**Kick-off: 600 Nm fixtured electric nutrunner**

Makers of truck axles and heavy engines want to tighten large joints two at a time, with a record of every joint. We will build an electric nutrunner that a fixture or robot carries, 300 a year.

**Work**
- Tightens from 120 to 600 Nm in both directions, free speed 200 r/min. Full torque is held for a moment in each cycle, at most one cycle every 15 s.
- One million full-torque tightenings.
- Two independent torque channels, and the angle.
- Two joints 55 mm apart are run down together, with one machine on each.
- The socket must give way at least 45 mm as the machine is fed on, with no more than 60 N. Sockets weigh up to 1 kg.

**Room**
- Body no wider than 90 mm. Length up to 1,000 mm with a 51 mm socket and the cable plug facing forward. Mass up to 25 kg.

**Interfaces**
- Fixture plate: 46 mm bore on the bolt's axis, two M10 screws 17 mm to each side and 33 mm up, one 10 mm dowel 34 mm up.
- Socket drive: 3/4 inch square, ISO 1174.
- Our controller supplies three motor phases at 400 V, up to 50 A for a second, and 12 V with an RS-485 pair. Its emergency stop cuts the phases. Its cable has a 40 mm circular plug.
- The installer must be able to aim the cable forward or back, and through at least 300 degrees round the body, then lock it.

**Surroundings**
- Dry assembly hall, 5 to 40 °C, with chips and oily hands. No washing down.

**Cost and shop**
- Aim for a works cost of 6,000 dollars. We are a small-batch machine shop with gear cutting. A dedicated tool must pay for itself within a year's volume, and one fitter builds each machine.

## Design

**What 55 mm and 600 Nm demand**

Two machines stand back to back, so each may reach 27.5 mm past its bolt axis. A motor for this torque is wider than that. The motor must stand beside the bolt, and only a slim nose and its last gear may stand on it.

The fixture takes 600 Nm through the pilot and the 10 mm dowel: 600 / 0.034 = 17.6 kN, or 225 MPa of shear if the screws' friction is ignored.

| Choice | Option | Verdict |
|---|---|---|
| Layout | motor in line with the bolt | loses: the 62 mm stator alone exceeds 55 mm |
| | two equal gears across 85 mm | loses: each has an 85 mm pitch circle |
| | three gears in a row | chosen: 43.3 mm over the output teeth |
| Reduction | behind the offset, on the bolt axis | loses: its 80 mm gear case would stand there |
| | ahead of the offset, on the motor axis | chosen, though the offset gears carry full torque |
| Torque reading | two rotating transducers at the output | loses on cost: they need slip rings or radio |
| | reaction of a standing ring gear | chosen |

**Three gears in a 47 mm lobe**

The housing is round at the output, with a radius of 23.5 mm, and widens as a wedge to 80 mm. The gears have 15, 18 and 15 teeth of module 2.5 and are 54.2 mm wide, at centres of 42.5 mm. Tooth force is 600 Nm / 19.3 mm = 31 kN.

Both meshes push the idler the same way, so each of its two bearings carries 31 kN against a static 105. A pinion's bearings carry 18 kN each against 67. Full-complement drawn cups run straight on the ground gear shafts, which saves the room of inner rings.

I estimate 2,070 MPa on the flanks against a static limit of 2,400, and 750 to 780 MPa at the roots. The roots are above their endurance limit and good for about a million full loads per tooth. One tightening loads only one or two teeth, so I accept a finite life to keep the lobe slim. The wall round the output gear is down to 1.5 mm.

**Motor and 29.56 to 1**

- First stage: sun 18, three planets of 39, ring 96, ratio 6.33.
- Second stage: sun 18, four planets of 24, ring 66, ratio 4.67.
- Speed: 200 × 29.556 = 5,911 r/min, from a 6,000 r/min motor.
- Torque: 28 Nm × 29.56 × 0.87 = 720 Nm cold, and an estimated 660 Nm with the magnets at 95 °C.

The motor is a frameless brushless kit, 62 × 200 mm, drawing 43 A at peak. Long and thin suits the brief: there is length to spare and little width. Its stator is shrunk into a 66 mm aluminium tube. A resolver gives commutation and angle, and a thermistor guards the winding.

Each second-stage planet pin takes about 620 / (4 × 0.021) = 7.4 kN, so dowelled rear plates hold the pins at both ends.

**Reading torque on a part that stands still**

The second ring gear floats in its case and is held only by a thin sleeve. It takes 66/84 of the torque: 471 Nm at 600, and about 3 % more with the offset gears' friction. The sleeve's neck, 53.5 mm outside and 50.5 inside, sees 76 MPa of shear. Four gauges form two bridges, each from opposite sides so that bending cancels.

Four 6 mm dowels hold the sleeve: 471 / (4 × 0.0215) = 5.5 kN each, 194 MPa. They share this only without play, so sleeve and housing are reamed together. The reading is taken ahead of the offset gears, whose friction must be calibrated out.

**A socket that gives way**

The socket holder slides 50 mm in a splined coupler. A 59-coil spring of 1.2 mm wire (0.35 N/mm) is 215 mm long when free and works from 152 to 102 mm, which gives 22 to 40 N. Wire of 1.3 mm would give 0.48 N/mm: nose down, where holder and 1 kg socket add 16 N, that makes 108 × 0.48 + 16 = 68 N at 45 mm, 8 N too much. The stroke displaces 31 cm³, so the nose breathes through a filter in the hollow holder.

A full 19 mm square would see 600 / (0.208 × 19³) = 420 MPa. With its holes and rounded corners I estimate 560 MPa. The holder is hardened through, for a shear yield of about 800. Its fatigue over a million tightenings must still be worked out before release.

**A cable aimed once**

The first head turns 350 degrees on the rear housing. The connector's head turns 380 degrees on a second axis, in two halves through a sleeve. One nut clamps all three joints: 5 Nm / (0.2 × 6 mm) = 4.2 kN. Pins stop the turns before the wires are overtwisted.

Three phase wires of 2.5 mm², the earth and the link run down PTFE liners, round a service loop and through a clip. The stator fills its tube, so the torque signal passes outside it, in a 22 mm steel tube from the amplifier to the rear board.

**Pieces at 300 a year**

| Pieces | Material | Process and what it asks |
|---|---|---|
| Offset housing, cover, front block, nose, gear cases | 42CrMo4, bought tempered | milled and bored, first ring's teeth broached in the rear case; no hardening afterwards |
| Offset gears, planets, rotor shaft | 16MnCr5 | turned, hobbed, cased, ground; run-out beside the offset gears' journals |
| Ring gear, second sun, driver, coupler | 16MnCr5 | turned, toothed, cased |
| Holder, sensor sleeve | 42CrMo4 | turned, splined; holder hardened through |
| Second carrier, both carrier plates | 42CrMo4 | turned, milled; holes finished in pairs |
| First carrier | 16MnCr5 | turned, milled, cased; holes ground with its plate |
| Thrust plates, stage spacer | spring steel | laser cut, flat |
| Motor flange, tube, rear shield | aluminium 6061-T6 | turned, then milled |
| Rear housing, both heads | aluminium A356 | investment cast; seats machined |
| Wire tube | stainless steel 304 | sawn, polished |
| Liners | PTFE | turned or sawn |

The cost aim decides the castings. These hollow, curved shells would waste most of a solid block, and a die-casting die would not pay back at 300 a year.

Motor kit, resolver, bearings, gauges, seals, connector and socket are bought.

**Building and opening it**

1. Fit bearings, thrust plates and gears in the offset housing and close the cover.
2. Add the sensor sleeve, ring gear and second stage, then the gear cases and first stage.
3. Build the motor on its flange and bolt it on.
4. Fit the front block, driver, coupler, spring and holder, then close with the nose.
5. Fit the amplifier, cap, wire tube and rear board.
6. Thread the harness through the swivel parts while they lie apart, plug in and close the rear.

A trial build must show that one fitter can do this. Four long bolts open the motor for new bearings. The rear end comes back 60 mm with its plugs in. A nipple greases the offset gears.

**Check against the brief**

| Target | Verdict |
|---|---|
| 120 to 600 Nm, both ways | not shown yet: 660 Nm with hot magnets is an estimate, only a tenth above the need; to be measured hot, and a stronger motor fitted if it falls short |
| 200 r/min | met, with little to spare: 5,911 of the motor's 6,000 r/min |
| One cycle every 15 s | to be tested for heating |
| One million tightenings | to be tested; gear roots and the holder's square decide |
| Two independent torque channels, angle | angle met; independent torque channels missed: there are two bridges, but they share one sleeve, one amplifier board, one supply and one rear board; accuracy to be tested; each bridge must get its own amplifier, regulator and converter, and their circuits, their room and their way past the shared rear board have to be worked out. Will the buyer accept one sleeve for both? |
| Joints 55 mm apart | met: 48 mm possible, type plates included, with the cable outlets turned away from the neighbour |
| 45 mm, at most 60 N | stroke met: 50 mm; force not settled: 108 × 0.35 = 38 N at 45 mm with the machine level, and 38 + 16 = 54 N nose down, which leaves 6 N for seal friction and the spring's tolerance, still to be measured; if they take more, a lighter-running seal is needed |
| 1 kg socket | to be tested nose up: the spring starts with 63 × 0.35 = 22 N against about 16 N of socket and holder, which leaves 6 N for seal friction |
| Width 90 mm | met: 80 mm, without the cable outlet when it is turned to the side |
| Length 1,000 mm | met: about 900 mm |
| Mass 25 kg | to be weighed: budget 21.3 kg, calculated about 22.6 kg |
| Fixture, square, plug | met: 45.98 mm pilot for the 46 mm bore, M10 at 17 and 33 mm, dowel hole 34 mm up; 19 mm square; 40 mm connector |
| 400 V, 50 A | met: 43 A |
| Cable aim | met: 350 degrees round the body against 300, and 380 for forward or back; one nut locks both |
| Dry hall, chips | chips met: the nose is sealed, its vent filtered and the electrical rooms shut; the electrical rooms are not sealed against water; 5 to 40 °C to be tested along with heating |
| 6,000 dollars | not costed; served by near-shape castings, pre-tempered steel and standing gauges; the costing must also show that the casting moulds and the ring's broach pay back within 300 machines |

Trade-offs I accept: there is no holding brake, so the controller brakes electrically. An emergency stop cuts the phases and this braking with them, and the socket would run on. Once the phases are open, a contactor in the controller must therefore join the motor's leads through 10 Ω each. At most 400 V / (√3 × 10 Ω) = 23 A then flows, against the motor's 43 A peak, and the resistors share the rotor's energy of ½ × 0.00023 kg m² × (619 rad/s)² = 44 J. The run-down must be timed. The sleeve with its housing, and each carrier with its plate, can be replaced only as pairs.

The separate torque electronics are not in the model that follows yet. They, the braking contactor and resistors that the controller still needs, the holder's fatigue calculation and the timing of the emergency run-down hold up its release.

design.py (build123d, millimetres) builds the pieces and their assembly, and ends with product, the parts list, where each made piece names the folder of its shop programs. Its other words: bodies: what moves as one, the first standing still; joins: how the copies of a body hold; joints: a tree, each at 0 in the pose drawn; after: joints that move first; holds_by: the pair that keeps a setting, or hand, or load; stops: copies that meet at the end of a range; couples: gears, screws, belts and cables; springs: their two ends; cables: drawn only; order: each copy with the way it comes from, and how far; show: about six seconds of the product at work; stands: false if it is held, hung or bolted down; mounted: what a wall, door or bench holds; planet: wheels on a carrier; yearly: how many are made in a year; spec: the ratings, loads, sizes and flows of such a product; drives: what moves each axis; tools: tool points with their payload; tolerances: datums, sizes and fits that matter, by piece. Part 1 of 3:

FILE: design.py
"""Fixtured electric nutrunner spindle, 600 Nm, with offset head, two torque channels and a sprung socket holder.

The spindle lies along x with its mounting face at x = 0. Pieces are built with their own z along the spindle and their y up.
A turned profile is a list of corners (diameter, z, edge): a positive edge is a chamfer, a negative one a radius.
"""

import functools
import math
from collections import namedtuple

from build123d import *


# ---- Axes
OUTPUT_Z = 24
OFFSET = 85
IDLER_Y = OFFSET / 2
MOTOR_Z = OUTPUT_Z + OFFSET
TRAVEL = 50
SWIVEL_X, SWIVEL_TILT = 656.5, 10
SWIVEL_POSE, JACK_POSE = -12, 14
SWIVEL_TURN, COLLAR_TURN = 175, 95

SQUARE_TIP, SQUARE_ROOT, HOLDER_SHOULDER = -181, -159, -156
NOSE_TIP, NOSE_STEP = -85, -60
BLOCK_X, LOBE_X, COVER_X, HOUSING_X = 28, 67, 75, 100
RIDGE_END, LOBE_END, STEP_END = 143, 173, 190
FRONT_CASE_X, REAR_CASE_X, FLANGE_X, FLANGE_END = 208, 245, 282, 290
MOTOR_X, MOTOR_END, REAR_X, HEAD_X, BODY_END = 326, 557, 563, 637, 685
CAP_X = 145

# ---- Fits and threads
PLAY = 0.04  # running and slip fits, off the shaft
PILOT_PLAY = 0.08  # the motor's pilots, off the spigot
TIGHT = 0.01  # seats of ball bearings, and m6 dowels in H7 holes
CUP_TIGHT = 0.02  # N6 seats of drawn-cup needle bearings
PRESS = 0.03  # holes that hold a pin by their grip
GROUND = 0.01  # h6 journals in needle bearings
SHRINK = 0.08  # steel in aluminium, joined hot
LEAD = 0.5  # lead-in chamfers
PITCH = {3: 0.5, 4: 0.7, 5: 0.8, 6: 1, 8: 1.25, 10: 1.5}
TAP_DRILL = {3: 2.5, 4: 3.3, 5: 4.2, 6: 5, 8: 6.8, 10: 8.5}
CLEAR = {3: 3.4, 4: 4.5, 5: 5.5, 6: 6.6, 8: 9}
CAP_HEAD = {3: (5.5, 2.5), 4: (7, 3), 5: (8.5, 4), 6: (10, 5), 8: (13, 6)}  # ISO 4762: head diameter, key
COUNTERBORE = {3: 6, 4: 7.6, 6: 11, 8: 14}
SUNK_D = 6.7  # ISO 10642 M3: head diameter

# ---- Teeth: module, number, profile shift, tip diameter (bore, if internal), backlash, an internal root's depth in modules, pressure angle
Teeth = namedtuple("Teeth", "module count shift tip backlash depth pressure", defaults=[1.25, 20])
SUN_1, PLANET_1, RING_1 = Teeth(0.7, 18, 0, 14, 0.06), Teeth(0.7, 39, 0, 28.7, 0.06), Teeth(0.7, 96, 0, 66, 0.06)
SUN_2, PLANET_2, RING_2 = Teeth(1, 18, 0, 20, 0.08), Teeth(1, 24, 0, 26, 0.08), Teeth(1, 66, 0, 64.2, 0.08)
PINION, IDLER = Teeth(2.5, 15, 0.2, 43.3, 0.12, pressure=25), Teeth(2.5, 18, 0.33, 51.5, 0.12, pressure=25)  # crowned and shot peened
SHAFT_SPLINE, SHAFT_HUB = Teeth(1, 28, 0, 29.6, 0.06), Teeth(1, 28, 0, 26.4, 0.06)  # the blind hubs are shaped into a run-out groove
SLIDE_SPLINE, SLIDE_HUB = Teeth(1, 32, 0, 33.8, 0.1), Teeth(1, 32, 0, 30.2, 0.1)
SLEEVE_SPLINE, SUN_HUB = Teeth(1, 66, 0, 67.6, 0.04), Teeth(1, 18, 0, 17, 0.02, 0.55)
RUN_ON = 1.5  # the hob cuts on through the radius of a neck
PLANETS_1, PLANETS_2 = 3, 4
ORBIT_1 = SUN_1.module * (SUN_1.count + PLANET_1.count) / 2
ORBIT_2 = SUN_2.module * (SUN_2.count + PLANET_2.count) / 2
RATIO_1, RATIO_2 = 1 + RING_1.count / SUN_1.count, 1 + RING_2.count / SUN_2.count  # together 29.56


def gripping(d):
    """The hole that holds an m6 dowel by a press fit."""
    return round(d + TIGHT - PRESS, 2)


def pair(x, y):
    return [(-x, y), (x, y)]


def polar(radius, *angles):
    return [(radius * math.cos(math.radians(a)), radius * math.sin(math.radians(a))) for a in angles]


def counted_from(station, corners):
    """A profile given in stations, moved to the piece's own origin."""
    return [(d, x - station, *edge) for d, x, *edge in corners]


# ---- Outline of nose flange, block, cover and housing: a round lobe at the output that widens as a wedge
WIDTH, CORNER_R = 80, 10
HALF = WIDTH / 2
LOBE_R, WEDGE_ANGLE = 23.5, 35
BLOCK_TOP = 42.5
BLOCK_HALF = [(HALF, BLOCK_TOP - 3), (HALF - 3, BLOCK_TOP)]
RIDGE_W, RIDGE_TOP, CASE_TOP = 26, 132, OFFSET + HALF
COVER_HALF = [(HALF, 74.5, 1), (28, 78, 6), (RIDGE_W / 2, CASE_TOP, 6), (RIDGE_W / 2, RIDGE_TOP)]
HOUSING_HALF = [(HALF, CASE_TOP, CORNER_R)]
STEP_Y = 25
STEP_HALF = [(22, STEP_Y, 6), (HALF, 33, 4), (HALF, CASE_TOP, CORNER_R)]
FLANGE_BEVEL, LOBE_BEVEL, STEP_BEVEL = 1.5, 1, 1.5
TIE_SCREWS, COVER_SCREWS, APEX_SCREWS = pair(31, 21), pair(31, 66), pair(7.5, 114)
BLOCK_DOWELS, COVER_DOWELS, DOWEL_D, DOWEL_L, DOWEL_DEPTH = pair(32, 34), pair(33, 54), 8, 20, 10.5
DOWEL_SLIP_D = DOWEL_D + 0.03  # these blind holes are reamed piece by piece, so the one that slips over the dowel has play
MOUNT_HOLES, MOUNT_DOWEL, MOUNT_SIZE = pair(17, 33), [(0, 34)], 10  # M10 and a 10 H7 dowel hole for the fixture
PLATE_T, PLATE_LEG, PLATE_L = 0.46, 24, 45

# ---- Nose and holder
PILOT_D, NOSE_TIP_D = 46, 43
HOLDER_D, NOSE_SEAT_D, NOSE_BUSH_L, SEAL_L = 28, 35, 30, 4  # the holder turns and slides in a bronze bush, behind a seal G28x35x4
BUSH_CLOSURE = 0.04  # the bush's bore closes as it is pressed in
HOLDER_SHANK_D = HOLDER_D - BUSH_CLOSURE - PLAY
NOSE_SEAT_END, STOP_X, STOP_T = -48.5, -47, 1.5
NOSE_ROOM_D, NOSE_SCREW_X = 40, 8.5
BLOCK_LIP_D, BLOCK_LIP_L, BLOCK_TAP_FRONT, BLOCK_TAP_REAR = 33, 11, 19, 16
SQUARE_AF, SQUARE_D, SQUARE_HOLE_D, SQUARE_HOLE_X = 19, 25, 6, -169.5  # ISO 1174 3/4 inch driving square
HEAD_FRONT = STOP_X + STOP_T
HOLDER_END = HEAD_FRONT + 16
DRIVER_X = HOLDER_END + TRAVEL
SPRING_L, SPRING_D, SPRING_WIRE, SPRING_FREE, SPRING_BORE = 152, 11.3, 1.2, 215, 12.2  # 22 to 40 N
SPRING_COILS = 59
SPRING_X = DRIVER_X - SPRING_L
VENT_D, FILTER_D, FILTER_T, SQUARE_R = 5, 12, 2, 1.5  # the nose breathes the stroke's 31 cm3 through the holder
FILTER_X = SPRING_X - FILTER_T
STUB_END, CUP_X, SHAFT_X, CUP_END, CHIP_ROOM, CHIP_D = 29.5, 41.5, 45.5, 63, 3, 31
COUPLER_X, COUPLER_D, ROLL_PIN_X, ROLL_PIN_D, ROLL_PIN_L = HEAD_FRONT + 0.5, 39.2, 25.5, 4, 12
GUIDE_D, GUIDE_L, GUIDE_DEPTH = 8, 90, 14
CUP_BEVEL = 3.2  # lets the hob run out
SOCKET_D, SOCKET_L, SOCKET_GROOVE_D, SOCKET_RING_D, SOCKET_CORD = 38.5, 51, 33.6, 33, 3.5

NOSE_ROUND = [(NOSE_SEAT_D - CUP_TIGHT, NOSE_TIP, LEAD), (NOSE_TIP_D, NOSE_TIP, 1.2), (NOSE_TIP_D, NOSE_STEP), (PILOT_D - 0.02, NOSE_STEP + 2.5),
              (PILOT_D - 0.02, 0), (HOLDER_D + 2, 0), (HOLDER_D + 2, NOSE_SEAT_END), (NOSE_SEAT_D - CUP_TIGHT, NOSE_SEAT_END)]
HOLDER = counted_from(SQUARE_TIP, [
    (VENT_D + 1, SQUARE_TIP), (SQUARE_D, SQUARE_TIP, 2), (SQUARE_D, HOLDER_SHOULDER), (HOLDER_SHANK_D, HOLDER_SHOULDER, 1), (HOLDER_SHANK_D, HEAD_FRONT),
    (SLIDE_SPLINE.tip, HEAD_FRONT, LEAD), (SLIDE_SPLINE.tip, HOLDER_END, 1), (SPRING_BORE, HOLDER_END, 1), (SPRING_BORE, FILTER_X), (VENT_D, FILTER_X),
    (VENT_D, SQUARE_TIP + 0.9)])
COUPLER = counted_from(COUPLER_X, [(SLIDE_HUB.tip, COUPLER_X, 1), (COUPLER_D, COUPLER_X, LEAD), (COUPLER_D, CUP_X, LEAD), (SLIDE_HUB.tip, CUP_X, 1)])
DRIVER = counted_from(DRIVER_X, [
    (GUIDE_D - PRESS, DRIVER_X, 0.3), (SLIDE_SPLINE.tip, DRIVER_X, LEAD), (SLIDE_SPLINE.tip, STUB_END), (29, STUB_END, -1.5), (29, CUP_X, -1.5),
    (COUPLER_D, CUP_X, CUP_BEVEL), (COUPLER_D, CUP_END, LEAD), (SHAFT_HUB.tip, CUP_END, 1), (SHAFT_HUB.tip, SHAFT_X + CHIP_ROOM), (CHIP_D, SHAFT_X + CHIP_ROOM),
    (CHIP_D, SHAFT_X), (0, SHAFT_X), (0, DRIVER_X + GUIDE_DEPTH), (GUIDE_D - PRESS, DRIVER_X + GUIDE_DEPTH)])

# ---- Offset gears
NEEDLE, IDLER_NEEDLE = (30, 37, 20), (35, 42, 26)  # F-3020 and F-3526, full complement: shaft, outside, length
NEEDLE_SEAT_D, IDLER_SEAT_D = NEEDLE[1] - CUP_TIGHT, IDLER_NEEDLE[1] - CUP_TIGHT
JOURNAL, IDLER_JOURNAL, NECK_D = NEEDLE[0] - GROUND, IDLER_NEEDLE[0] - GROUND, 25.2
CUP_LID, PULLER_ROOM = 2.3, 1.5  # what a closed cup takes off its journal; the gap behind an open one in a blind seat
GEAR_AXES = [(0, 0), (0, IDLER_Y), (0, OFFSET)]
GEAR_ROOMS = [teeth.tip + 0.7 for teeth in (PINION, IDLER, PINION)]
REAR_NEEDLE_END = LOBE_END - 1  # the output's closed cup stops on a lip, through which it can be pushed out
FRONT_NEEDLE_END, REAR_NEEDLE_X = COVER_X + NEEDLE[2], REAR_NEEDLE_END - NEEDLE[2]
ROOM_X, ROOM_END = FRONT_NEEDLE_END + 0.3, REAR_NEEDLE_X - 0.3
THRUST_T, THRUST_PLAY = 0.91, 0.3
GEAR_X, GEAR_END = ROOM_X + 1.1, ROOM_END - 1.1
JOURNAL_X, JOURNAL_END, SEAL_X = COVER_X + 0.5, REAR_NEEDLE_END + PULLER_ROOM, COVER_X - SEAL_L
IDLER_NEEDLE_X, IDLER_NEEDLE_END = FRONT_NEEDLE_END - IDLER_NEEDLE[2], REAR_NEEDLE_X + IDLER_NEEDLE[2]
IDLER_X, IDLER_END, OUTPUT_END = IDLER_NEEDLE_X + CUP_LID, IDLER_NEEDLE_END - 0.5, REAR_NEEDLE_END - CUP_LID
IDLER_BOSS_END, IDLER_BOSS_BLEND = IDLER_NEEDLE_END + PULLER_ROOM + 2, 10
COVER_BOSS_Y, COVER_BOSS_R, COVER_BOSS_PLAY = 20.2, 20, 0.2  # the cover's boss reaches down into the block, round the idler's front bearing
UNDERCUT_L = 1.6  # run-out for the grinding wheel
SPLINE_END, DRIVE_SPLINE_X, DRIVE_END = 60.5, 190, 212
APEX_SCREW_X, COVER_TAP, APEX_TAP, CASE_TAP = 78, 18, 16, 21
NIPPLE_X, NIPPLE_TAP, GREASE_D = 111.5, 7, 3


def gear_shaft(teeth, journal):
    undercut = round(journal) - 1
    return [(journal, GEAR_X - UNDERCUT_L), (undercut, GEAR_X - 1), (undercut, GEAR_X, -0.5), (teeth.tip, GEAR_X, 0.5),
            (teeth.tip, GEAR_END, 0.5), (undercut, GEAR_END, -0.5), (undercut, GEAR_END + 1), (journal, GEAR_END + UNDERCUT_L)]


OUTPUT_GEAR = counted_from(SHAFT_X, [
    (0, SHAFT_X), (SHAFT_SPLINE.tip, SHAFT_X, 1), (SHAFT_SPLINE.tip, SPLINE_END), (NECK_D, SPLINE_END, -1.5), (NECK_D, SEAL_X - 0.5, -1.5),
    (JOURNAL, SEAL_X - 0.5, LEAD), *gear_shaft(PINION, JOURNAL), (JOURNAL, OUTPUT_END, 0.8), (0, OUTPUT_END)])
IDLER_GEAR = counted_from(IDLER_X, [(0, IDLER_X), (IDLER_JOURNAL, IDLER_X, 0.8), *gear_shaft(IDLER, IDLER_JOURNAL), (IDLER_JOURNAL, IDLER_END, 0.8), (0, IDLER_END)])
DRIVE_GEAR = counted_from(JOURNAL_X, [
    (0, JOURNAL_X), (JOURNAL, JOURNAL_X, 0.8), *gear_shaft(PINION, JOURNAL), (JOURNAL, JOURNAL_END, LEAD), (NECK_D, JOURNAL_END, -1.5),
    (NECK_D, DRIVE_SPLINE_X, -1.5), (SHAFT_SPLINE.tip, DRIVE_SPLINE_X), (SHAFT_SPLINE.tip, DRIVE_END, 1), (0, DRIVE_END)])

# ---- Torque sensor and planetary gears
SLEEVE_X, SLEEVE_FLANGE_T, SLEEVE_ROOM_D, SLEEVE_PILOT_D, SLEEVE_PILOT_L, SHAFT_HOLE_D = 184, 6, 64, 60, 3, 31
GAUGE_X, GAUGE_END, GAUGE_D, GAUGE_BORE = 191, 201, 53.5, 50.5
GAUGE_MIDDLE = (GAUGE_X + GAUGE_END) / 2
GAUGE_ANGLES, GAUGE_ARC = (45, 135, 225, 315), 20  # opposite halves make one bridge, in which side force and bending cancel
SLEEVE_TEETH_X, SLEEVE_END = 206, 212
# The sleeve's dowels share the ring gear's torque without play: their holes are reamed with the sleeve screwed into its housing.
SLEEVE_SCREWS, SLEEVE_DOWELS = polar(20.5, 20, 160, 200, 340), polar(21.5, 60, 120, 240, 300)
SLEEVE_TAP, SLEEVE_DOWEL_D, SLEEVE_DOWEL_L, SLEEVE_DOWEL_DEPTH = 7.5, 6, 14, 8.5
# The second carrier hangs on the drive gear's spline, stands on its end and centres itself in its planets, so the sleeve takes nothing but the ring gear's torque.
HUB_X, HUB_D, HUB_FLOOR, DISC_X, POST_X, POST_END, CARRIER_END, CARRIER_D = 195.5, 40, DRIVE_END, 212.5, 221, 248.4, 254.4, 62
PLANET_PIN_D, PLANET_BORE, CAGE_L, PIN_DEPTH = 12, 15, 13, 7  # needle cage K12x15x13
PIN_HOLE_D, PLANET_WASHER_D, PLANET_WASHER_T = PLANET_PIN_D - PRESS, 18, 0.5
PLANET_ROOM_D, SUN_ROOM_D, SUN_HOLE_D = 27.5, 38, 22
PLANET_SITES_1 = polar(ORBIT_1, *range(0, 360, 360 // PLANETS_1))
PLANET_SITES_2 = polar(ORBIT_2, *range(0, 360, 360 // PLANETS_2))
# The holes for a carrier's dowels and planet pins are finished in one set-up, with its plate clamped on the posts.
POST_DOWELS, POST_HOLE_D, POST_HOLE_DEPTH = polar(26, 45, 135, 225, 315), gripping(SLEEVE_DOWEL_D), 8.2
SPACER_T, SPACER_D = 1.21, 73.8
RING_1_X, RING_1_END = 256.2, 277.9
FIRST_DISC_X, FIRST_DISC_END, FIRST_POST_END, FIRST_CARRIER_END, FIRST_DISC_D = 256.5, 264, 278.4, 283.4, 58
FIRST_ROOM_D, FIRST_SUN_ROOM_D, FIRST_DOWELS, FIRST_HOLE_DEPTH = 30.2, 26, polar(23.5, 60, 180, 300), 9.2
CARRIER_WASHER, CARRIER_WASHER_X = (48, 60, 1), FIRST_CARRIER_END + 0.4  # DIN 988
SUN_2_X, SUN_2_END, SUN_STUB_D = POST_X + 0.3, FIRST_DISC_END - 0.3, 18.9  # the sun's turned-down end sits in the first carrier
CASE_BORE, CASE_PILOT_D, CASE_SPIGOT_D, CASE_PILOT_L, RING_D = 74, 77, 76.9, 2.5, 73.4
CASE_BOLTS, CASE_BOLT_HOLE = pair(32, 32) + pair(32, -32), 8.5
CASE_DOWEL, CASE_DOWEL_D, CASE_DOWEL_DEPTH = [(22.5, -35.5)], 4, 5.5

SENSOR_SLEEVE = counted_from(SLEEVE_X, [
    (SHAFT_HOLE_D, SLEEVE_X, LEAD), (SLEEVE_PILOT_D - PLAY, SLEEVE_X, LEAD), (SLEEVE_PILOT_D - PLAY, GAUGE_X), (GAUGE_D, GAUGE_X, -1.5), (GAUGE_D, GAUGE_END, -1.5),
    (SLEEVE_PILOT_D - PLAY, GAUGE_END), (SLEEVE_PILOT_D - PLAY, SLEEVE_TEETH_X), (SLEEVE_SPLINE.tip, SLEEVE_TEETH_X, 0.3), (SLEEVE_SPLINE.tip, SLEEVE_END, LEAD),
    (GAUGE_BORE, SLEEVE_END, LEAD), (GAUGE_BORE, SLEEVE_X + SLEEVE_FLANGE_T), (SHAFT_HOLE_D, SLEEVE_X + SLEEVE_FLANGE_T, 0.3)])
RING_GEAR = counted_from(SLEEVE_TEETH_X, [(RING_2.tip, SLEEVE_TEETH_X, LEAD), (RING_D, SLEEVE_TEETH_X, LEAD), (RING_D, CARRIER_END, LEAD), (RING_2.tip, CARRIER_END, LEAD)])
SECOND_CARRIER = counted_from(HUB_X, [
    (SHAFT_HUB.tip, HUB_X, 1), (HUB_D, HUB_X, LEAD), (HUB_D, DISC_X, -1.5),
    (CARRIER_D, DISC_X, LEAD), (CARRIER_D, POST_END, 0.3), (SUN_ROOM_D, POST_END), (SUN_ROOM_D, POST_X), (0, POST_X), (0, HUB_FLOOR),
    (CHIP_D, HUB_FLOOR), (CHIP_D, HUB_FLOOR - CHIP_ROOM), (SHAFT_HUB.tip, HUB_FLOOR - CHIP_ROOM)])
CARRIER_PLATE = counted_from(POST_END, [(SUN_HOLE_D, POST_END, LEAD), (CARRIER_D, POST_END, 0.3), (CARRIER_D, CARRIER_END, 0.3), (SUN_HOLE_D, CARRIER_END, LEAD)])
SECOND_SUN = counted_from(SUN_2_X, [
    (0, SUN_2_X), (SUN_2.tip, SUN_2_X, 0.8), (SUN_2.tip, FIRST_DISC_X), (SUN_STUB_D, FIRST_DISC_X), (SUN_STUB_D, SUN_2_END, LEAD), (0, SUN_2_END)])
FIRST_CARRIER = counted_from(FIRST_DISC_X, [
    (SUN_HUB.tip, FIRST_DISC_X, 0.3), (FIRST_DISC_D, FIRST_DISC_X, LEAD), (FIRST_DISC_D, FIRST_POST_END, 0.3), (FIRST_SUN_ROOM_D, FIRST_POST_END),
    (FIRST_SUN_ROOM_D, FIRST_DISC_END), (SUN_HUB.tip, FIRST_DISC_END, 0.3)])
FIRST_CARRIER_PLATE = counted_from(FIRST_POST_END, [
    (SUN_HOLE_D, FIRST_POST_END, LEAD), (FIRST_DISC_D, FIRST_POST_END, 0.3), (FIRST_DISC_D, FIRST_CARRIER_END, 0.3), (SUN_HOLE_D, FIRST_CARRIER_END, LEAD)])


def planet_blank(teeth, width):
    return [(PLANET_BORE, 0, 0.3), (teeth.tip, 0, 0.3), (teeth.tip, width, 0.3), (PLANET_BORE, width, 0.3)]


PLANET_1_L, PLANET_2_L = CAGE_L + 0.1, 2 * CAGE_L + 0.1
PLANET_1_X, PLANET_2_X = FIRST_DISC_END + PLANET_WASHER_T + 0.1, POST_X + PLANET_WASHER_T + 0.15
FIRST_PLANET, SECOND_PLANET = planet_blank(PLANET_1, PLANET_1_L), planet_blank(PLANET_2, PLANET_2_L)

# ---- Motor
MOTOR_D, FLANGE_NECK_D = 66, 65
STATOR_X, STATOR_END, STATOR_D, STATOR_BORE, WINDING_D, WINDING_BORE, WINDING_L = 332, 532, 62, 36, 49.9, 41, 12
WINDING_SLEEVE = (50, 52, WINDING_L + 3)  # insulates each end winding from the flange, the tube and the motor bolts
MAGNET_D, ROTOR_D, GLUE_GAP = 35, 20, 0.06
TUBE_PILOT_D, FLANGE_SPIGOT_END = 62.1, STATOR_X - 0.3
MOTOR_BOLT_R, MOTOR_BOLT_ANGLES, MOTOR_BOLT_X, MOTOR_BOLT_L, MOTOR_BOLT_TAP = 29, (45, 135, 225, 315), 559.5, 240, 7.5
MOTOR_BOLTS, BOLT_SLOT_W, STATOR_NOTCH_W = polar(MOTOR_BOLT_R, *MOTOR_BOLT_ANGLES), 3.6, 4.2
KEY_PIN_D, KEY_PIN_L, KEY_PIN_TOP, KEY_SLOT_W, KEY_SLOT_PLAY = 3, 6, 32.7, 3.175, 0.2  # under the wire tube, a pin clocks each end of the motor tube
KEY_PIN_XS = MOTOR_X + 2.5, MOTOR_END - 2.5
FRONT_BEARING, FRONT_BEARING_X, REAR_BEARING, REAR_BEARING_X = (15, 35, 11), 290, (15, 32, 9), 548  # sealed 6202 and 6002
FRONT_SEAT, REAR_SEAT = FRONT_BEARING[1] - TIGHT, REAR_BEARING[1] + 2 * TIGHT  # the rear ring floats
CLIP_X, CLIP_GROOVE_D, CLIP_T = FRONT_BEARING_X + FRONT_BEARING[2], 37, 1.5  # DIN 472 35
SUN_1_X, SUN_1_END, SUN_1_NECK_END = FIRST_DISC_END + 0.8, 278.5, 288
SHIELD_X, SHIELD_END, SHIELD_D, WAVE_L = 548, 583, 58, 1.5
RESOLVER_X, RESOLVER_L, RESOLVER_D, RESOLVER_GAP_D, RESOLVER_BORE = 565, 16, 36.8, 20.5, 9.5  # size 15
POLE_Y, POLE_PITCH, CONNECTOR_W, CONNECTOR_L, CONNECTOR_SCREW, CONNECTOR_EAR_T = -22.5, 6.8, 8.4, 24, [(14.6, -18.5)], 2  # the motor's connector
POLES, OUTLET_X = [(k * POLE_PITCH, POLE_Y) for k in (-1, 0, 1)], SHIELD_END + CONNECTOR_L - 3.5
WIRE_HOLES, WIRE_HOLE_D = POLES + polar(23, -30), 5  # three phases and the thermistor
EARTH_SITE, EARTH_TAP = polar(23.5, -152), 9
LUG_T, LOCK_WASHER_T, LUG_REACH, LUG_H = 0.8, 0.5, 8.5, 7
STANDOFFS, STANDOFF_L, STANDOFF_TAP = polar(23, 0, 90, 180), 8, 7.5
REAR_SCREW_X, REAR_SCREW_ANGLES, REAR_SCREW_R, REAR_SCREW_TAP = 570, (-31, 31), 33, 7.2
PILOT_X = FLANGE_X - CASE_PILOT_L

RECESS_D, RECESS_END, WINDING_ROOM_D = CARRIER_WASHER[1] + 0.2, CARRIER_WASHER_X + CARRIER_WASHER[2], WINDING_SLEEVE[1] + 0.4
MOTOR_FLANGE = counted_from(PILOT_X, [
    (RECESS_D, PILOT_X, LEAD), (CASE_SPIGOT_D, PILOT_X, LEAD), (CASE_SPIGOT_D, FLANGE_X), (106, FLANGE_X), (106, FLANGE_END), (FLANGE_NECK_D, FLANGE_END),
    (FLANGE_NECK_D, MOTOR_X, 0.3), (TUBE_PILOT_D - PILOT_PLAY, MOTOR_X), (TUBE_PILOT_D - PILOT_PLAY, FLANGE_SPIGOT_END, LEAD),
    (WINDING_ROOM_D, FLANGE_SPIGOT_END, 0.3), (WINDING_ROOM_D, CLIP_X + 5), (FRONT_SEAT, CLIP_X + 5, LEAD), (FRONT_SEAT, CLIP_X + CLIP_T + 0.1),
    (CLIP_GROOVE_D, CLIP_X + CLIP_T + 0.1), (CLIP_GROOVE_D, CLIP_X), (FRONT_SEAT, CLIP_X), (FRONT_SEAT, FRONT_BEARING_X), (30, FRONT_BEARING_X),
    (30, RECESS_END), (RECESS_D, RECESS_END)])
STATOR_SEAT = STATOR_D - SHRINK
MOTOR_TUBE = counted_from(MOTOR_X, [
    (TUBE_PILOT_D, MOTOR_X, 0.3), (MOTOR_D, MOTOR_X, LEAD), (MOTOR_D, MOTOR_END, LEAD), (TUBE_PILOT_D, MOTOR_END, 0.3), (TUBE_PILOT_D, STATOR_END + 2),
    (STATOR_SEAT, STATOR_END), (STATOR_SEAT, STATOR_X + 1), (TUBE_PILOT_D, STATOR_X)])
WAVE_X = REAR_BEARING_X + REAR_BEARING[2]
REAR_SHIELD = counted_from(SHIELD_X, [
    (REAR_SEAT, SHIELD_X, LEAD), (TUBE_PILOT_D - PILOT_PLAY, SHIELD_X, 0.8), (TUBE_PILOT_D - PILOT_PLAY, MOTOR_END),
    (MOTOR_D, MOTOR_END, 0.3), (MOTOR_D, REAR_X, 0.3), (SHIELD_D - PILOT_PLAY, REAR_X), (SHIELD_D - PILOT_PLAY, SHIELD_END, 0.8), (RESOLVER_D + GLUE_GAP, SHIELD_END, LEAD),
    (RESOLVER_D + GLUE_GAP, RESOLVER_X), (24, RESOLVER_X), (24, WAVE_X + WAVE_L), (REAR_SEAT, WAVE_X + WAVE_L)])
ROTOR_SEAT, MAGNET_SEAT, RESOLVER_SEAT = FRONT_BEARING[0] + TIGHT, ROTOR_D - GLUE_GAP, RESOLVER_BORE - PLAY
RESOLVER_END = RESOLVER_X + RESOLVER_L
ROTOR_END, ROTOR_TAP = RESOLVER_END - 0.5, 8  # an end screw clamps the resolver's rotor, which comes off for a change of bearing
ROTOR_SHAFT = counted_from(SUN_1_X, [
    (0, SUN_1_X), (SUN_1.tip, SUN_1_X, LEAD), (SUN_1.tip, SUN_1_END), (10.6, SUN_1_END, -1.5), (10.6, SUN_1_NECK_END, -1.5), (ROTOR_SEAT, SUN_1_NECK_END, LEAD),
    (ROTOR_SEAT, CLIP_X), (ROTOR_D, CLIP_X, 0.3), (ROTOR_D, STATOR_X - 6), (24, STATOR_X - 6, LEAD), (24, STATOR_X, 0.3), (MAGNET_SEAT, STATOR_X),
    (MAGNET_SEAT, REAR_BEARING_X, LEAD), (ROTOR_SEAT, REAR_BEARING_X), (ROTOR_SEAT, WAVE_X + 1, LEAD), (12, WAVE_X + 1), (12, RESOLVER_X, 0.3),
    (RESOLVER_SEAT, RESOLVER_X), (RESOLVER_SEAT, ROTOR_END, LEAD), (0, ROTOR_END)])

# ---- Wire tube, forward cap and boards
TUBE_Y, TUBE_D, TUBE_WALL, TUBE_SEAT_D = 44.5, 22.225, 1.2, 22.4  # 7/8 inch tube
TUBE_SEAT_X, TUBE_SEAT_END, BUSH_T, BUSH_GAP = FLANGE_END - 7, REAR_X + 9, 2.5, 2.1  # a rubber bush is squeezed at each end of the tube
TUBE_X, TUBE_END = TUBE_SEAT_X + BUSH_GAP, TUBE_SEAT_END - BUSH_GAP
CROWN_Y = 58.5
CAP_W, CAP_H, CAP_R, CAP_L, CAP_EDGE_R = 30, CROWN_Y - HALF, 12, FLANGE_END - CAP_X, 2
CAP_ROOM_W, CAP_ROOM_H, CAP_WALL, CAP_REAR_WALL, CAP_SLOT_W, CAP_CORNER = 24, 10, 4, 10, 12, 3.5
CAP_SCREW_X, CAP_SCREW_SINK, CAP_BOSS_D = 202, 4.5, 9
GAUGE_HOLE_X, GAUGE_HOLE_D = 192, 7
BOARD_T, BOARD_HOLE_D = 1.6, 3.2
AMPLIFIER_X, AMPLIFIER_L, AMPLIFIER_W, AMPLIFIER_SCREWS = 243, 52, 22, (-12, 12)
PAD_D, PAD_H, PAD_TAP = 7, 1.5, 5.2
GAUGE_PLUGS, OUTPUT_PLUG = [(-22.5, -5.5), (-22.5, 5.5)], (22.5, 0)  # on the amplifier
LINK_PLUG, TORQUE_PLUG, RESOLVER_PLUG, HEAT_PLUG = (-12, 16), (12, 16), (-9.5, -10.5), (13, -10.5)  # on the rear board
REAR_BOARD_X, REAR_BOARD_D, REAR_BOARD_FLAT = SHIELD_END + STANDOFF_L, 54, -15

# ---- Wires through the swivel: phases U, V and W, earth, the link, and the bond of the first head
PHASE_D, LINK_D, LEAD_D, LEAD_SPREAD = 3.4, 2.4, 1.2, 1.2  # 2.5 mm2 under 0.7 of FEP, for 1000 V
WIRES = [PHASE_D] * 4 + [LINK_D, PHASE_D]
GROMMET_SITES = polar(4.3, 240, 180, 60, 0, 120, 300)
BARREL_SITES = polar(8, 146, 118, 62, 34, 90, -5)  # all beside or in front of the lock spindle
NECK_SITES = [(-4.6, 1.6), (-2.8, 5.8), (2.8, 5.8), (4.6, 1.6), (0, 7)]
BUNDLE_R = 2.9
BUNDLE_SITES = polar(BUNDLE_R, 126, 198, 342, 54, 270)
CLIP_SITE, CLIP_REACH, CLIP_W, CLIP_WALL, CLIP_BORE = STANDOFFS[1], 11, 6, 1, 9.2
HARNESS_CLIP_X = REAR_BOARD_X + BOARD_T + STANDOFF_L
CLIP_CENTRE = (CLIP_SITE[1] - CLIP_REACH, HARNESS_CLIP_X + CLIP_WALL + CLIP_BORE / 2)
# From the neck to the clip the harness lies in a loop (across, up, station). It takes up both turns, and lets the rear end come back 60 with all plugs in.
LOOP = [(-0.5, 1.5, 636), (-4.5, 1.5, 624.5), (-8.5, -5, 617.5), (-6.5, -14, 614), (2, -20.5, 613.5), (13.5, -19, 613.5), (21.5, -0.5, 611.5), (11, 11, 607.5),
        (CLIP_W / 2, *CLIP_CENTRE)]
# The bond of the first head lies in a loop behind the spindle (place, heading). It takes up the jack's turn, and lets the jack be lifted over the spindle's end.
BOND_LOOP = [((17, -3, 28), (0.1, -1, 0.3)), ((1, -19, 37), (-1, -0.1, 0.1)), ((-18, -2, 24), (0.3, 1, -0.8)), ((-11, 7, 23), (1, 0.8, 0.6))]

# ---- Rear housing and swivel; s runs along the second swivel axis from the motor axis
REAR_L = HEAD_X - REAR_X
CROWN_R, SLOPE_X, SLOPE_Y = 14.5, 585, 47.5
REAR_WALL, REAR_ROOM_D, REAR_SEAT_L, CHANNEL_W, CHANNEL_END, CHANNEL_Y = 8, 56.5, 22, 16, 622, 48
NECK_OD, NECK_BORE, NECK_L = 44, 36, 11
STOP_R, STOP_PIN_D, STOP_PIN_L, STOP_PIN_OUT = 28, 4, 10, 2.5
TURN_R, TURN_PIN_D, TURN_PIN_L, TURN_PIN_OUT = 17.9, 3, 10, 2.5
GROOVE_PLAY, CORE_R = 0.4, 1.5
HEAD_L, HEAD_TAPER_X, HEAD_END_D, HEAD_EDGE_R, HEAD_BLEND_R = BODY_END - HEAD_X, 669, 62, 5, 2
HEAD_SEAT_L, HEAD_ROOM_D, HEAD_ROOM_L = 12, 42, 39
COLLAR_D, COLLAR_S, COLLAR_END_S = 42.5, 32.5, 53.5
SPIGOT_D, SPIGOT_L, PASSAGE_D, JACK_ROOM_D = 29, 3.5, 26, 27
TOP_S, TOP_D, JACK_S, RAMP_FOOT, BOSS_END, ROOF_T = 83, 35, 74.5, 11, 24, 4
JACK_D, JACK_END, JACK_RING_X, KNURL_X, KNURL_END = 40, 86, 40, 48, 83
JACK_SPIGOT_D, JACK_SPIGOT_L, JACK_PASSAGE_D, JACK_PASSAGE_S = 30, 10, 16, 70.5
JACK_FLATS, JACK_AF, JACK_FLAT_X, JACK_FLAT_END, SCOOP_X, SCOOP_R = 8, 38, 26, 38, 44.5, 8
JACK_SCREW_X, JACK_SCREW_ANGLES, JACK_SCREW_TAP, INSERT_X, INSERT_END, INSERT_D = 30, (0, 180, 270), 5, 62, 78, 29
JACK_BOND_SITE, BOND_TAP, HEAD_BOND_TURN = [(-5.5, -8.6)], 5.6, 105  # an earth screw in each head
THRUST_X, EAR_X, EAR_END, EAR_Y, THRUST_BORE, THRUST_FLOOR = 624, 647.8, 663, -8, 24, 649
LOCK_RING_T, LOCK_GROOVE_D, LOCK_RING_D, LOCK_LUG, LOCK_SEAT_D = 1.75, 34, 41.5, 5.6, 50  # DIN 471 36, which needs 47.8 while it is spread
# The lock spindle is screwed through the thrust sleeve's ear, and its tip stands in the first head, which it keeps on the neck
SPINDLE_D, FOOT_D, SHANK_D, TIP_D, TIP_HOLE_D, FOOT_RELIEF_D, EAR_SEAT_D = 6, 8, 9.525, 6, 6.5, 6.2, 10
SPINDLE_S, FOOT_S, FOOT_END_S, EAR_SEAT_S = -27, -19.5, -11.5, -9.5
KEY_AF, KEY_PLAY, KEY_S, KEY_END_S, THREAD_S, SPINDLE_END_S, STOP_SCREW_TAP = 7, 0.1, 72.5, 77, 78.5, 87, 6.3  # a square keeps the washer from turning the nut
WASHER_D, WASHER_T, WASHER_SPIGOT_D, WASHER_SPIGOT_L = 20, 1.2, 13, 9
NUT_D, NUT_H, NUT_SHANK_D, NUT_SHANK_L, NUT_FLUTES, FLUTE_D = 15.5, 7.5, 10, 5, 12, 2.381
NUT_KEY, NUT_KEY_DEPTH, NUT_LOOSE = 8, 5.7, 180  # a hexagon socket for 5 Nm; half a turn frees the swivel
NUT_S = TOP_S + WASHER_T
NUT_LIFT = SPINDLE_END_S - (NUT_S + NUT_H - NUT_KEY_DEPTH)  # a washer on the spindle's end stops the nut after one turn
# PTFE covers the metal wherever the wires twist
LINER_S, LINER_END_S, LINER_BORE, LINER_COLLAR_S, LINER_COLLAR_T = 21, 63, 23, COLLAR_S - SPIGOT_L - 1.5, 1.2
NECK_LINER_BORE, SPINDLE_SLEEVE_S, SPINDLE_SLEEVE = 21, -6.9, (10, 12, 80.5)

NECK_END, LOCK_RING_END = HEAD_X + NECK_L, HEAD_X - REAR_WALL
THRUST_SLEEVE = counted_from(THRUST_X, [
    (THRUST_BORE, THRUST_X, LEAD), (NECK_BORE - PLAY, THRUST_X, 0.8), (NECK_BORE - PLAY, LOCK_RING_END - LOCK_RING_T - 0.1), (LOCK_GROOVE_D, LOCK_RING_END - LOCK_RING_T - 0.1),
    (LOCK_GROOVE_D, LOCK_RING_END), (NECK_BORE - PLAY, LOCK_RING_END), (NECK_BORE - PLAY, NECK_END), (40, NECK_END, 0.3), (40, EAR_END, LEAD), (0, EAR_END),
    (0, THRUST_FLOOR), (THRUST_BORE, THRUST_FLOOR)])
NECK_LINER = counted_from(THRUST_X, [
    (NECK_LINER_BORE, THRUST_X - 1.2, -1), (28, THRUST_X - 1.2), (28, THRUST_X), (THRUST_BORE + SHRINK, THRUST_X), (THRUST_BORE + SHRINK, THRUST_FLOOR - 0.2, LEAD),
    (NECK_LINER_BORE, THRUST_FLOOR - 0.2, -0.8)])
LINER_D, LINER_COLLAR_END_S = PASSAGE_D - 0.2, LINER_COLLAR_S + LINER_COLLAR_T
PASSAGE_LINER = counted_from(LINER_S, [
    (LINER_BORE, LINER_S, -0.8), (LINER_D, LINER_S, 0.3), (LINER_D, LINER_COLLAR_S), (SPIGOT_D - 0.4, LINER_COLLAR_S), (SPIGOT_D - 0.4, LINER_COLLAR_END_S),
    (LINER_D, LINER_COLLAR_END_S), (LINER_D, LINER_END_S, 0.3), (LINER_BORE, LINER_END_S, -0.8)])
COLLAR_L = COLLAR_END_S - COLLAR_S
YELLOW_SLEEVE = [(PASSAGE_D, -SPIGOT_L, 0.3), (SPIGOT_D - 2 * PLAY, -SPIGOT_L, LEAD), (SPIGOT_D - 2 * PLAY, 0), (COLLAR_D, 0, 0.3), (COLLAR_D, COLLAR_L, 0.3),
                 (SPIGOT_D - 2 * PLAY, COLLAR_L), (SPIGOT_D - 2 * PLAY, COLLAR_L + SPIGOT_L, LEAD), (PASSAGE_D, COLLAR_L + SPIGOT_L, 0.3)]
LOCK_SPINDLE = [(0, SPINDLE_S), (TIP_D, SPINDLE_S, LEAD), (TIP_D, FOOT_S), (FOOT_D, FOOT_S + 1), (FOOT_D, FOOT_END_S), (FOOT_RELIEF_D, FOOT_END_S), (FOOT_RELIEF_D, EAR_SEAT_S),
                (SHANK_D, EAR_SEAT_S), (SHANK_D, KEY_END_S, LEAD), (SPINDLE_D, KEY_END_S), (SPINDLE_D, SPINDLE_END_S, LEAD), (0, SPINDLE_END_S)]
WASHER_FLOOR = KEY_END_S - 0.2 - TOP_S
LOCK_WASHER = [(KEY_AF, -WASHER_SPIGOT_L), (WASHER_SPIGOT_D - 0.1, -WASHER_SPIGOT_L, LEAD), (WASHER_SPIGOT_D - 0.1, 0), (WASHER_D, 0), (WASHER_D, WASHER_T, 0.4),
               (NUT_SHANK_D + 0.2, WASHER_T, 0.3), (NUT_SHANK_D + 0.2, WASHER_FLOOR), (KEY_AF, WASHER_FLOOR)]
LOCK_NUT = [(TAP_DRILL[SPINDLE_D], -NUT_SHANK_L), (NUT_SHANK_D, -NUT_SHANK_L, LEAD), (NUT_SHANK_D, 0), (NUT_D, 0), (NUT_D, NUT_H, LEAD), (TAP_DRILL[SPINDLE_D], NUT_H)]

DOWN, UP = (Align.CENTER, Align.CENTER, Align.MAX), (Align.CENTER, Align.CENTER, Align.MIN)


# ---- Sketches and features that several pieces share

def nearest(sketch, x, y):
    return sketch.vertices().sort_by_distance((x, y, 0))[0]


def half_section(profile):
    """The half section of a turned piece, in the XZ plane."""
    with BuildSketch(Plane.XZ) as section:
        Polygon(*[(d / 2, z) for d, z, *_ in profile], align=None)
        for d, z, edge in (corner for corner in profile if len(corner) == 3):
            (chamfer if edge > 0 else fillet)(nearest(section, d / 2, z), abs(edge))
    return section.sketch


def ring_profile(bore, outside, length, edge=0.3):
    return [(bore, 0, edge), (outside, 0, edge), (outside, length, edge), (bore, length, edge)]


def outline(half, lobe=True):
    """A symmetric outline through the corners (x, y, radius) of its right half; below them, the wedge and the output lobe."""
    (toe,) = polar(LOBE_R, -WEDGE_ANGLE)
    knee = (HALF, toe[1] + (HALF - toe[0]) / math.tan(math.radians(WEDGE_ANGLE)))
    right = [toe, knee] * lobe + [corner[:2] for corner in half]
    with BuildSketch() as face:
        with BuildLine():
            Polyline(*right, *[(-x, y) for x, y in reversed(right)], close=not lobe)
            if lobe:
                ThreePointArc((-toe[0], toe[1]), (0, -LOBE_R), toe)
        make_face()
        for x, y, radius in (corner for corner in half if len(corner) == 3):
            fillet([nearest(face, x, y), nearest(face, -x, y)], radius)
    return face.sketch


def tooth_flank(teeth, radius, internal=False):
    """Half the angle of an involute tooth (of a gap, if internal) at a radius, in degrees."""
    pressure = math.radians(teeth.pressure)
    roll = math.acos(min(1, teeth.module * teeth.count / 2 * math.cos(pressure) / radius))
    thick = math.pi / 2 + 2 * teeth.shift * math.tan(pressure) + (1 if internal else -1) * teeth.backlash / teeth.module
    return math.degrees(thick / teeth.count + math.tan(pressure) - pressure - math.tan(roll) + roll)


def flank_radii(teeth, internal=False):
    pitch = teeth.module * teeth.count / 2
    base = pitch * math.cos(math.radians(teeth.pressure))
    if internal:
        return teeth.tip / 2 - 0.1, pitch + teeth.depth * teeth.module
    return max(base, pitch - (1 - teeth.shift) * teeth.module), teeth.tip / 2 + 0.1


def toothed(teeth, internal=False):
    """The outline of a gear with a tooth on +x, or of the broach for an internal one."""
    low, high = flank_radii(teeth, internal)
    flank = [(r, tooth_flank(teeth, r, internal)) for r in (low, 0.6 * low + 0.4 * high, high)]
    root, step = teeth.module * (teeth.count / 2 - 1.25 + teeth.shift), 360 / teeth.count
    edges, fillet_at = [], 0.8 * flank[0][1] + 0.1 * step
    for k in range(teeth.count):
        rising, falling = ([polar(r, k * step + side * a)[0] for r, a in flank] for side in (-1, 1))
        following = polar(low, (k + 1) * step - flank[0][1])[0]
        (floor,) = polar(root, (k + 0.5) * step)
        edges += [Edge.make_three_point_arc(*rising), Edge.make_line(rising[2], falling[2]), Edge.make_three_point_arc(*falling[::-1])]
        if internal:
            edges.append(Edge.make_line(falling[0], following))
        elif teeth.module <= 1:
            edges.append(Edge.make_three_point_arc(falling[0], floor, following))
        else:
            first, second = polar(0.7 * root + 0.3 * low, k * step + fillet_at, (k + 1) * step - fillet_at)
            edges += [Edge.make_three_point_arc(falling[0], first, floor), Edge.make_three_point_arc(floor, second, following)]
    return Face(Wire(edges))


def hob(teeth, start, end):
    gaps = Face(Wire.make_circle(teeth.tip / 2 + 1), [toothed(teeth).outer_wire()])
    extrude(Pos(0, 0, start) * gaps, end - start, dir=(0, 0, 1), mode=Mode.SUBTRACT)


def broach(teeth, start, end):
    extrude(Pos(0, 0, start) * toothed(teeth, True), end - start, dir=(0, 0, 1), mode=Mode.SUBTRACT)


def from_front(points, z=0):
    """Places for holes that go toward +z."""
    return Locations(*[Location((x, y, z), (180, 0, 0)) for x, y in points])


def from_rear(points, z):
    return Locations(*[(x, y, z) for x, y in points])

def bore(d, depth, lead=0):
    Cylinder(d / 2, depth, align=DOWN, mode=Mode.SUBTRACT)
    if lead:
        Cone(d / 2, d / 2 + lead, lead, align=DOWN, mode=Mode.SUBTRACT)


def drilled(d, depth, lead=0):
    """A blind hole that ends in the point of a twist drill."""
    bore(d, depth, lead)
    with Locations((0, 0, -depth)):
        Cone(0, d / 2, 0.3 * d, align=DOWN, mode=Mode.SUBTRACT)


def dowel_hole(d, depth, lead=0.3):
    """Reamed to depth, with the pilot drill's room below."""
    bore(d, depth, lead)
    bore(d - 0.2, depth + 1)


def tapped(size, depth):
    bore(size, depth)
    bore(TAP_DRILL[size], depth + 2 * PITCH[size])


def bevel_across(y, z, size, up, along):
    """Breaks an edge that runs across the spindle at y and z; up and along, each 1 or -1, point out of the piece there."""
    with BuildSketch(Plane.YZ) as corner:
        Polygon((y, z), (y - up * size, z), (y, z - along * size), align=None)
    return corner.sketch


def on_motor_axis(points):
    return [(x, y + OFFSET) for x, y in points]


def stop_groove(radius, pin_d, middle, turn):
    """The arc slot in which a stop pin swings by turn to each side of middle."""
    half = turn - math.degrees(GROOVE_PLAY / 2 / radius)
    with BuildSketch() as slot:
        SlotArc(Edge.make_three_point_arc(*polar(radius, middle - half, middle, middle + half)), pin_d + GROOVE_PLAY)
    return slot.sketch


# ---- Nose, holder and front block

def make_nose():
    with BuildPart() as nose:
        revolve(half_section(NOSE_ROUND), Axis.Z)
        extrude(outline(BLOCK_HALF), BLOCK_X, dir=(0, 0, 1))
        extrude(bevel_across(BLOCK_TOP, 0, FLANGE_BEVEL, 1, -1), HALF, both=True, mode=Mode.SUBTRACT)
        with from_rear([(0, 0)], BLOCK_X):
            bore(NOSE_ROOM_D, BLOCK_X - STOP_X, LEAD)
        with from_front(TIE_SCREWS):
            bore(COUNTERBORE[8], NOSE_SCREW_X)
            bore(CLEAR[8], BLOCK_X)
        with from_front(MOUNT_HOLES + MOUNT_DOWEL):
            bore(MOUNT_SIZE, BLOCK_X)
        with from_rear(BLOCK_DOWELS, BLOCK_X):
            dowel_hole(DOWEL_SLIP_D, DOWEL_DEPTH)
    return nose.part


def cover_boss(play=0):
    with BuildSketch() as boss:
        with Locations((0, COVER_BOSS_Y - play)):
            RectangleRounded(2 * (LOBE_R + play), 2 * RIDGE_TOP, COVER_BOSS_R + play, align=(Align.CENTER, Align.MIN))
    return boss.sketch


def make_front_block():
    length = COVER_X - BLOCK_X
    with BuildPart() as block:
        extrude(outline(BLOCK_HALF), length, dir=(0, 0, 1))
        with from_front([(0, 0)]):
            bore(NOSE_ROOM_D, length - BLOCK_LIP_L, LEAD)
            bore(BLOCK_LIP_D, length)
        with from_rear([(0, 0)], length):
            bore(NEEDLE_SEAT_D, SEAL_L, 0.3)
        extrude(Pos(0, 0, length) * cover_boss(COVER_BOSS_PLAY), COVER_X - LOBE_X + COVER_BOSS_PLAY, dir=(0, 0, -1), mode=Mode.SUBTRACT)
        for side, depth, d in ((from_front, BLOCK_TAP_FRONT, gripping(DOWEL_D)), (functools.partial(from_rear, z=length), BLOCK_TAP_REAR, DOWEL_SLIP_D)):
            with side(TIE_SCREWS):
                bore(8, depth)
                bore(TAP_DRILL[8], length)
            with side(BLOCK_DOWELS):
                dowel_hole(d, DOWEL_DEPTH)
    return block.part


def make_type_plate():
    (toe,), (way,) = polar(LOBE_R, -WEDGE_ANGLE), polar(PLATE_LEG, 90 - WEDGE_ANGLE)
    with BuildPart() as plate:
        with BuildSketch():
            with BuildLine():
                for r in (LOBE_R, LOBE_R + PLATE_T):
                    ThreePointArc(*polar(r, -WEDGE_ANGLE, -90, WEDGE_ANGLE - 180))
                (heel,) = polar(LOBE_R + PLATE_T, -WEDGE_ANGLE)
                leg = [toe, (toe[0] + way[0], toe[1] + way[1]), (heel[0] + way[0], heel[1] + way[1]), heel]
                Polyline(*leg)
                Polyline(*[(-x, y) for x, y in leg])
            make_face()
        extrude(amount=PLATE_L, dir=(0, 0, 1))
    return plate.part


def make_holder():
    with BuildPart() as holder:
        revolve(half_section(HOLDER), Axis.Z)
        hob(SLIDE_SPLINE, HEAD_FRONT - SQUARE_TIP, HOLDER_END - SQUARE_TIP)
        with BuildSketch(*[Plane.XZ.rotated((0, 0, angle)) for angle in range(0, 360, 90)]):
            with Locations((SQUARE_AF / 2, SQUARE_ROOT + SQUARE_R - SQUARE_TIP)):
                RectangleRounded(SQUARE_D, 2 * SQUARE_D, SQUARE_R, align=(Align.MIN, Align.MAX))
        extrude(amount=SQUARE_D / 2, both=True, mode=Mode.SUBTRACT)
        with Locations((0, 0, SQUARE_HOLE_X - SQUARE_TIP)):
            Cylinder(SQUARE_HOLE_D / 2, SQUARE_D, rotation=(90, 0, 0), mode=Mode.SUBTRACT)
    return holder.part


def roll_pin_sites(z):
    return [Location((side * COUPLER_D / 2, 0, z), (0, side * 90, 0)) for side in (-1, 1)]


def make_coupler():
    with BuildPart() as coupler:
        revolve(half_section(COUPLER), Axis.Z)
        broach(SLIDE_HUB, 0, CUP_X - COUPLER_X)
        with Locations(*roll_pin_sites(ROLL_PIN_X - COUPLER_X)):
            bore(ROLL_PIN_D, ROLL_PIN_L)
    return coupler.part


def make_driver():
    with BuildPart() as driver:
        revolve(half_section(DRIVER), Axis.Z)
        hob(SLIDE_SPLINE, 0, STUB_END + RUN_ON - DRIVER_X)
        broach(SHAFT_HUB, SHAFT_X + CHIP_ROOM - DRIVER_X, CUP_END - DRIVER_X)
        with Locations(*roll_pin_sites(ROLL_PIN_X - DRIVER_X)):
            drilled(ROLL_PIN_D, ROLL_PIN_L + 0.8)
    return driver.part


def make_holder_spring():
    with BuildPart() as spring:
        Cylinder(SPRING_D / 2, SPRING_L, align=UP)
        Hole(SPRING_D / 2 - SPRING_WIRE)
    return spring.part


# ---- Offset head

def gear_room(play=0):
    with BuildSketch() as room:
        for centre, d in zip(GEAR_AXES, GEAR_ROOMS):
            with Locations(centre):
                Circle(d / 2 - play)
    return room.sketch


def make_offset_cover():
    length, boss, floor = HOUSING_X - COVER_X, COVER_X - LOBE_X, ROOM_X - COVER_X
    output, idler, drive = ([centre] for centre in GEAR_AXES)
    with BuildPart() as cover:
        extrude(outline(COVER_HALF), length, dir=(0, 0, 1))
        extrude(cover_boss() & outline(COVER_HALF), boss, dir=(0, 0, -1))
        extrude(Pos(0, 0, floor) * gear_room(), length - floor, dir=(0, 0, 1), mode=Mode.SUBTRACT)
        for centre, d, depth in ((output, NEEDLE_SEAT_D, floor), (idler, IDLER_SEAT_D, floor + boss), (drive, NEEDLE_SEAT_D, floor + PULLER_ROOM)):
            with from_rear(centre, floor):
                bore(d, depth, LEAD)
        with from_front(TIE_SCREWS + COVER_SCREWS):
            bore(CLEAR[8], length)
        with from_front(APEX_SCREWS, -boss):
            bore(COUNTERBORE[6], APEX_SCREW_X - LOBE_X)
            bore(CLEAR[6], length + boss)
        with from_front(BLOCK_DOWELS):
            dowel_hole(gripping(DOWEL_D), DOWEL_DEPTH)
        with from_rear(COVER_DOWELS, length):
            dowel_hole(DOWEL_SLIP_D, DOWEL_DEPTH)
    return cover.part


def thrust_plate_outline():
    with BuildSketch() as face:
        add(gear_room(THRUST_PLAY))
        for centre, shaft in zip(GEAR_AXES, (NEEDLE[0], IDLER_NEEDLE[0], NEEDLE[0])):
            with Locations(centre):
                Circle(shaft / 2 + 2 * THRUST_PLAY, mode=Mode.SUBTRACT)
    return face.sketch


def make_thrust_plate():
    with BuildPart() as plate:
        extrude(thrust_plate_outline(), THRUST_T, dir=(0, 0, 1))
    return plate.part


def idler_boss():
    """The step's outline with the round that shuts the idler's rear bearing."""
    with BuildSketch() as face:
        add(outline(STEP_HALF, lobe=False))
        with Locations(GEAR_AXES[1]):
            Circle(LOBE_R)
        fillet([nearest(face, side * 15, STEP_Y) for side in (-1, 1)], IDLER_BOSS_BLEND)
    return face.sketch


REAR_SEATS = list(zip(GEAR_AXES, (NEEDLE_SEAT_D, IDLER_SEAT_D, NEEDLE_SEAT_D), (REAR_NEEDLE_END, IDLER_NEEDLE_END + PULLER_ROOM, JOURNAL_END)))


def make_offset_housing():
    lobe, step, length, floor = (x - HOUSING_X for x in (LOBE_END, STEP_END, FRONT_CASE_X, SLEEVE_X))
    with BuildPart() as housing:
        extrude(outline(HOUSING_HALF), lobe, dir=(0, 0, 1))
        chamfer(housing.edges().group_by(Axis.Z)[-1].filter_by_position(Axis.Y, -HALF, STEP_Y), LOBE_BEVEL)
        extrude(outline(STEP_HALF, lobe=False), step, dir=(0, 0, 1))
        extrude(bevel_across(STEP_Y, step, STEP_BEVEL, -1, 1), HALF, both=True, mode=Mode.SUBTRACT)
        extrude(idler_boss(), IDLER_BOSS_END - HOUSING_X, dir=(0, 0, 1))
        with BuildSketch(Plane.XY.offset(step)):
            with Locations((0, OFFSET)):
                RectangleRounded(WIDTH, WIDTH, CORNER_R)
        extrude(amount=length - step)
        with Locations((0, CASE_TOP, 0)):
            Box(RIDGE_W, RIDGE_TOP - CASE_TOP, RIDGE_END - HOUSING_X, align=(Align.CENTER, Align.MIN, Align.MIN))
        extrude(gear_room(), ROOM_END - HOUSING_X, dir=(0, 0, 1), mode=Mode.SUBTRACT)
        for centre, d, end in REAR_SEATS:
            with from_front([centre], ROOM_END - HOUSING_X):
                bore(d, end - ROOM_END, LEAD)
        with from_front(GEAR_AXES[:1]):
            bore(SHAFT_HOLE_D, lobe)
        with from_front(TIE_SCREWS):
            bore(CLEAR[8], lobe)
        with from_front(COVER_SCREWS):
            tapped(8, COVER_TAP)
        with from_front(APEX_SCREWS):
            tapped(6, APEX_TAP)
        with from_front(COVER_DOWELS):
            dowel_hole(gripping(DOWEL_D), DOWEL_DEPTH)
        with from_rear(GEAR_AXES[2:], length):
            bore(CASE_PILOT_D, CASE_PILOT_L + 0.1, 0.3)
            bore(SLEEVE_ROOM_D, length - floor - SLEEVE_PILOT_L)
            bore(SLEEVE_PILOT_D, length - floor)
            bore(SHAFT_HOLE_D, length - lobe + 5)
        with from_rear(on_motor_axis(SLEEVE_SCREWS), floor):
            tapped(5, SLEEVE_TAP)
        with from_rear(on_motor_axis(SLEEVE_DOWELS), floor):
            dowel_hole(gripping(SLEEVE_DOWEL_D), SLEEVE_DOWEL_DEPTH)
        with from_rear(on_motor_axis(CASE_BOLTS), length):
            tapped(8, CASE_TAP)
        with from_rear(on_motor_axis(CASE_DOWEL), length):
            dowel_hole(CASE_DOWEL_D, CASE_DOWEL_DEPTH)
        with Locations(Location((0, RIDGE_TOP, NIPPLE_X - HOUSING_X), (-90, 0, 0))):
            tapped(6, NIPPLE_TAP)
            bore(GREASE_D, RIDGE_TOP - OFFSET)
        for x, d in ((GAUGE_HOLE_X, GAUGE_HOLE_D), (CAP_SCREW_X, 4)):
            with Locations(Location((0, CASE_TOP, x - HOUSING_X), (-90, 0, 0))):
                bore(d, HALF)
    return housing.part


def make_output_gear():
    with BuildPart() as gear:
        revolve(half_section(OUTPUT_GEAR), Axis.Z)
        hob(PINION, GEAR_X - SHAFT_X, GEAR_END - SHAFT_X)
        hob(SHAFT_SPLINE, 0, SPLINE_END + RUN_ON - SHAFT_X)
    return gear.part
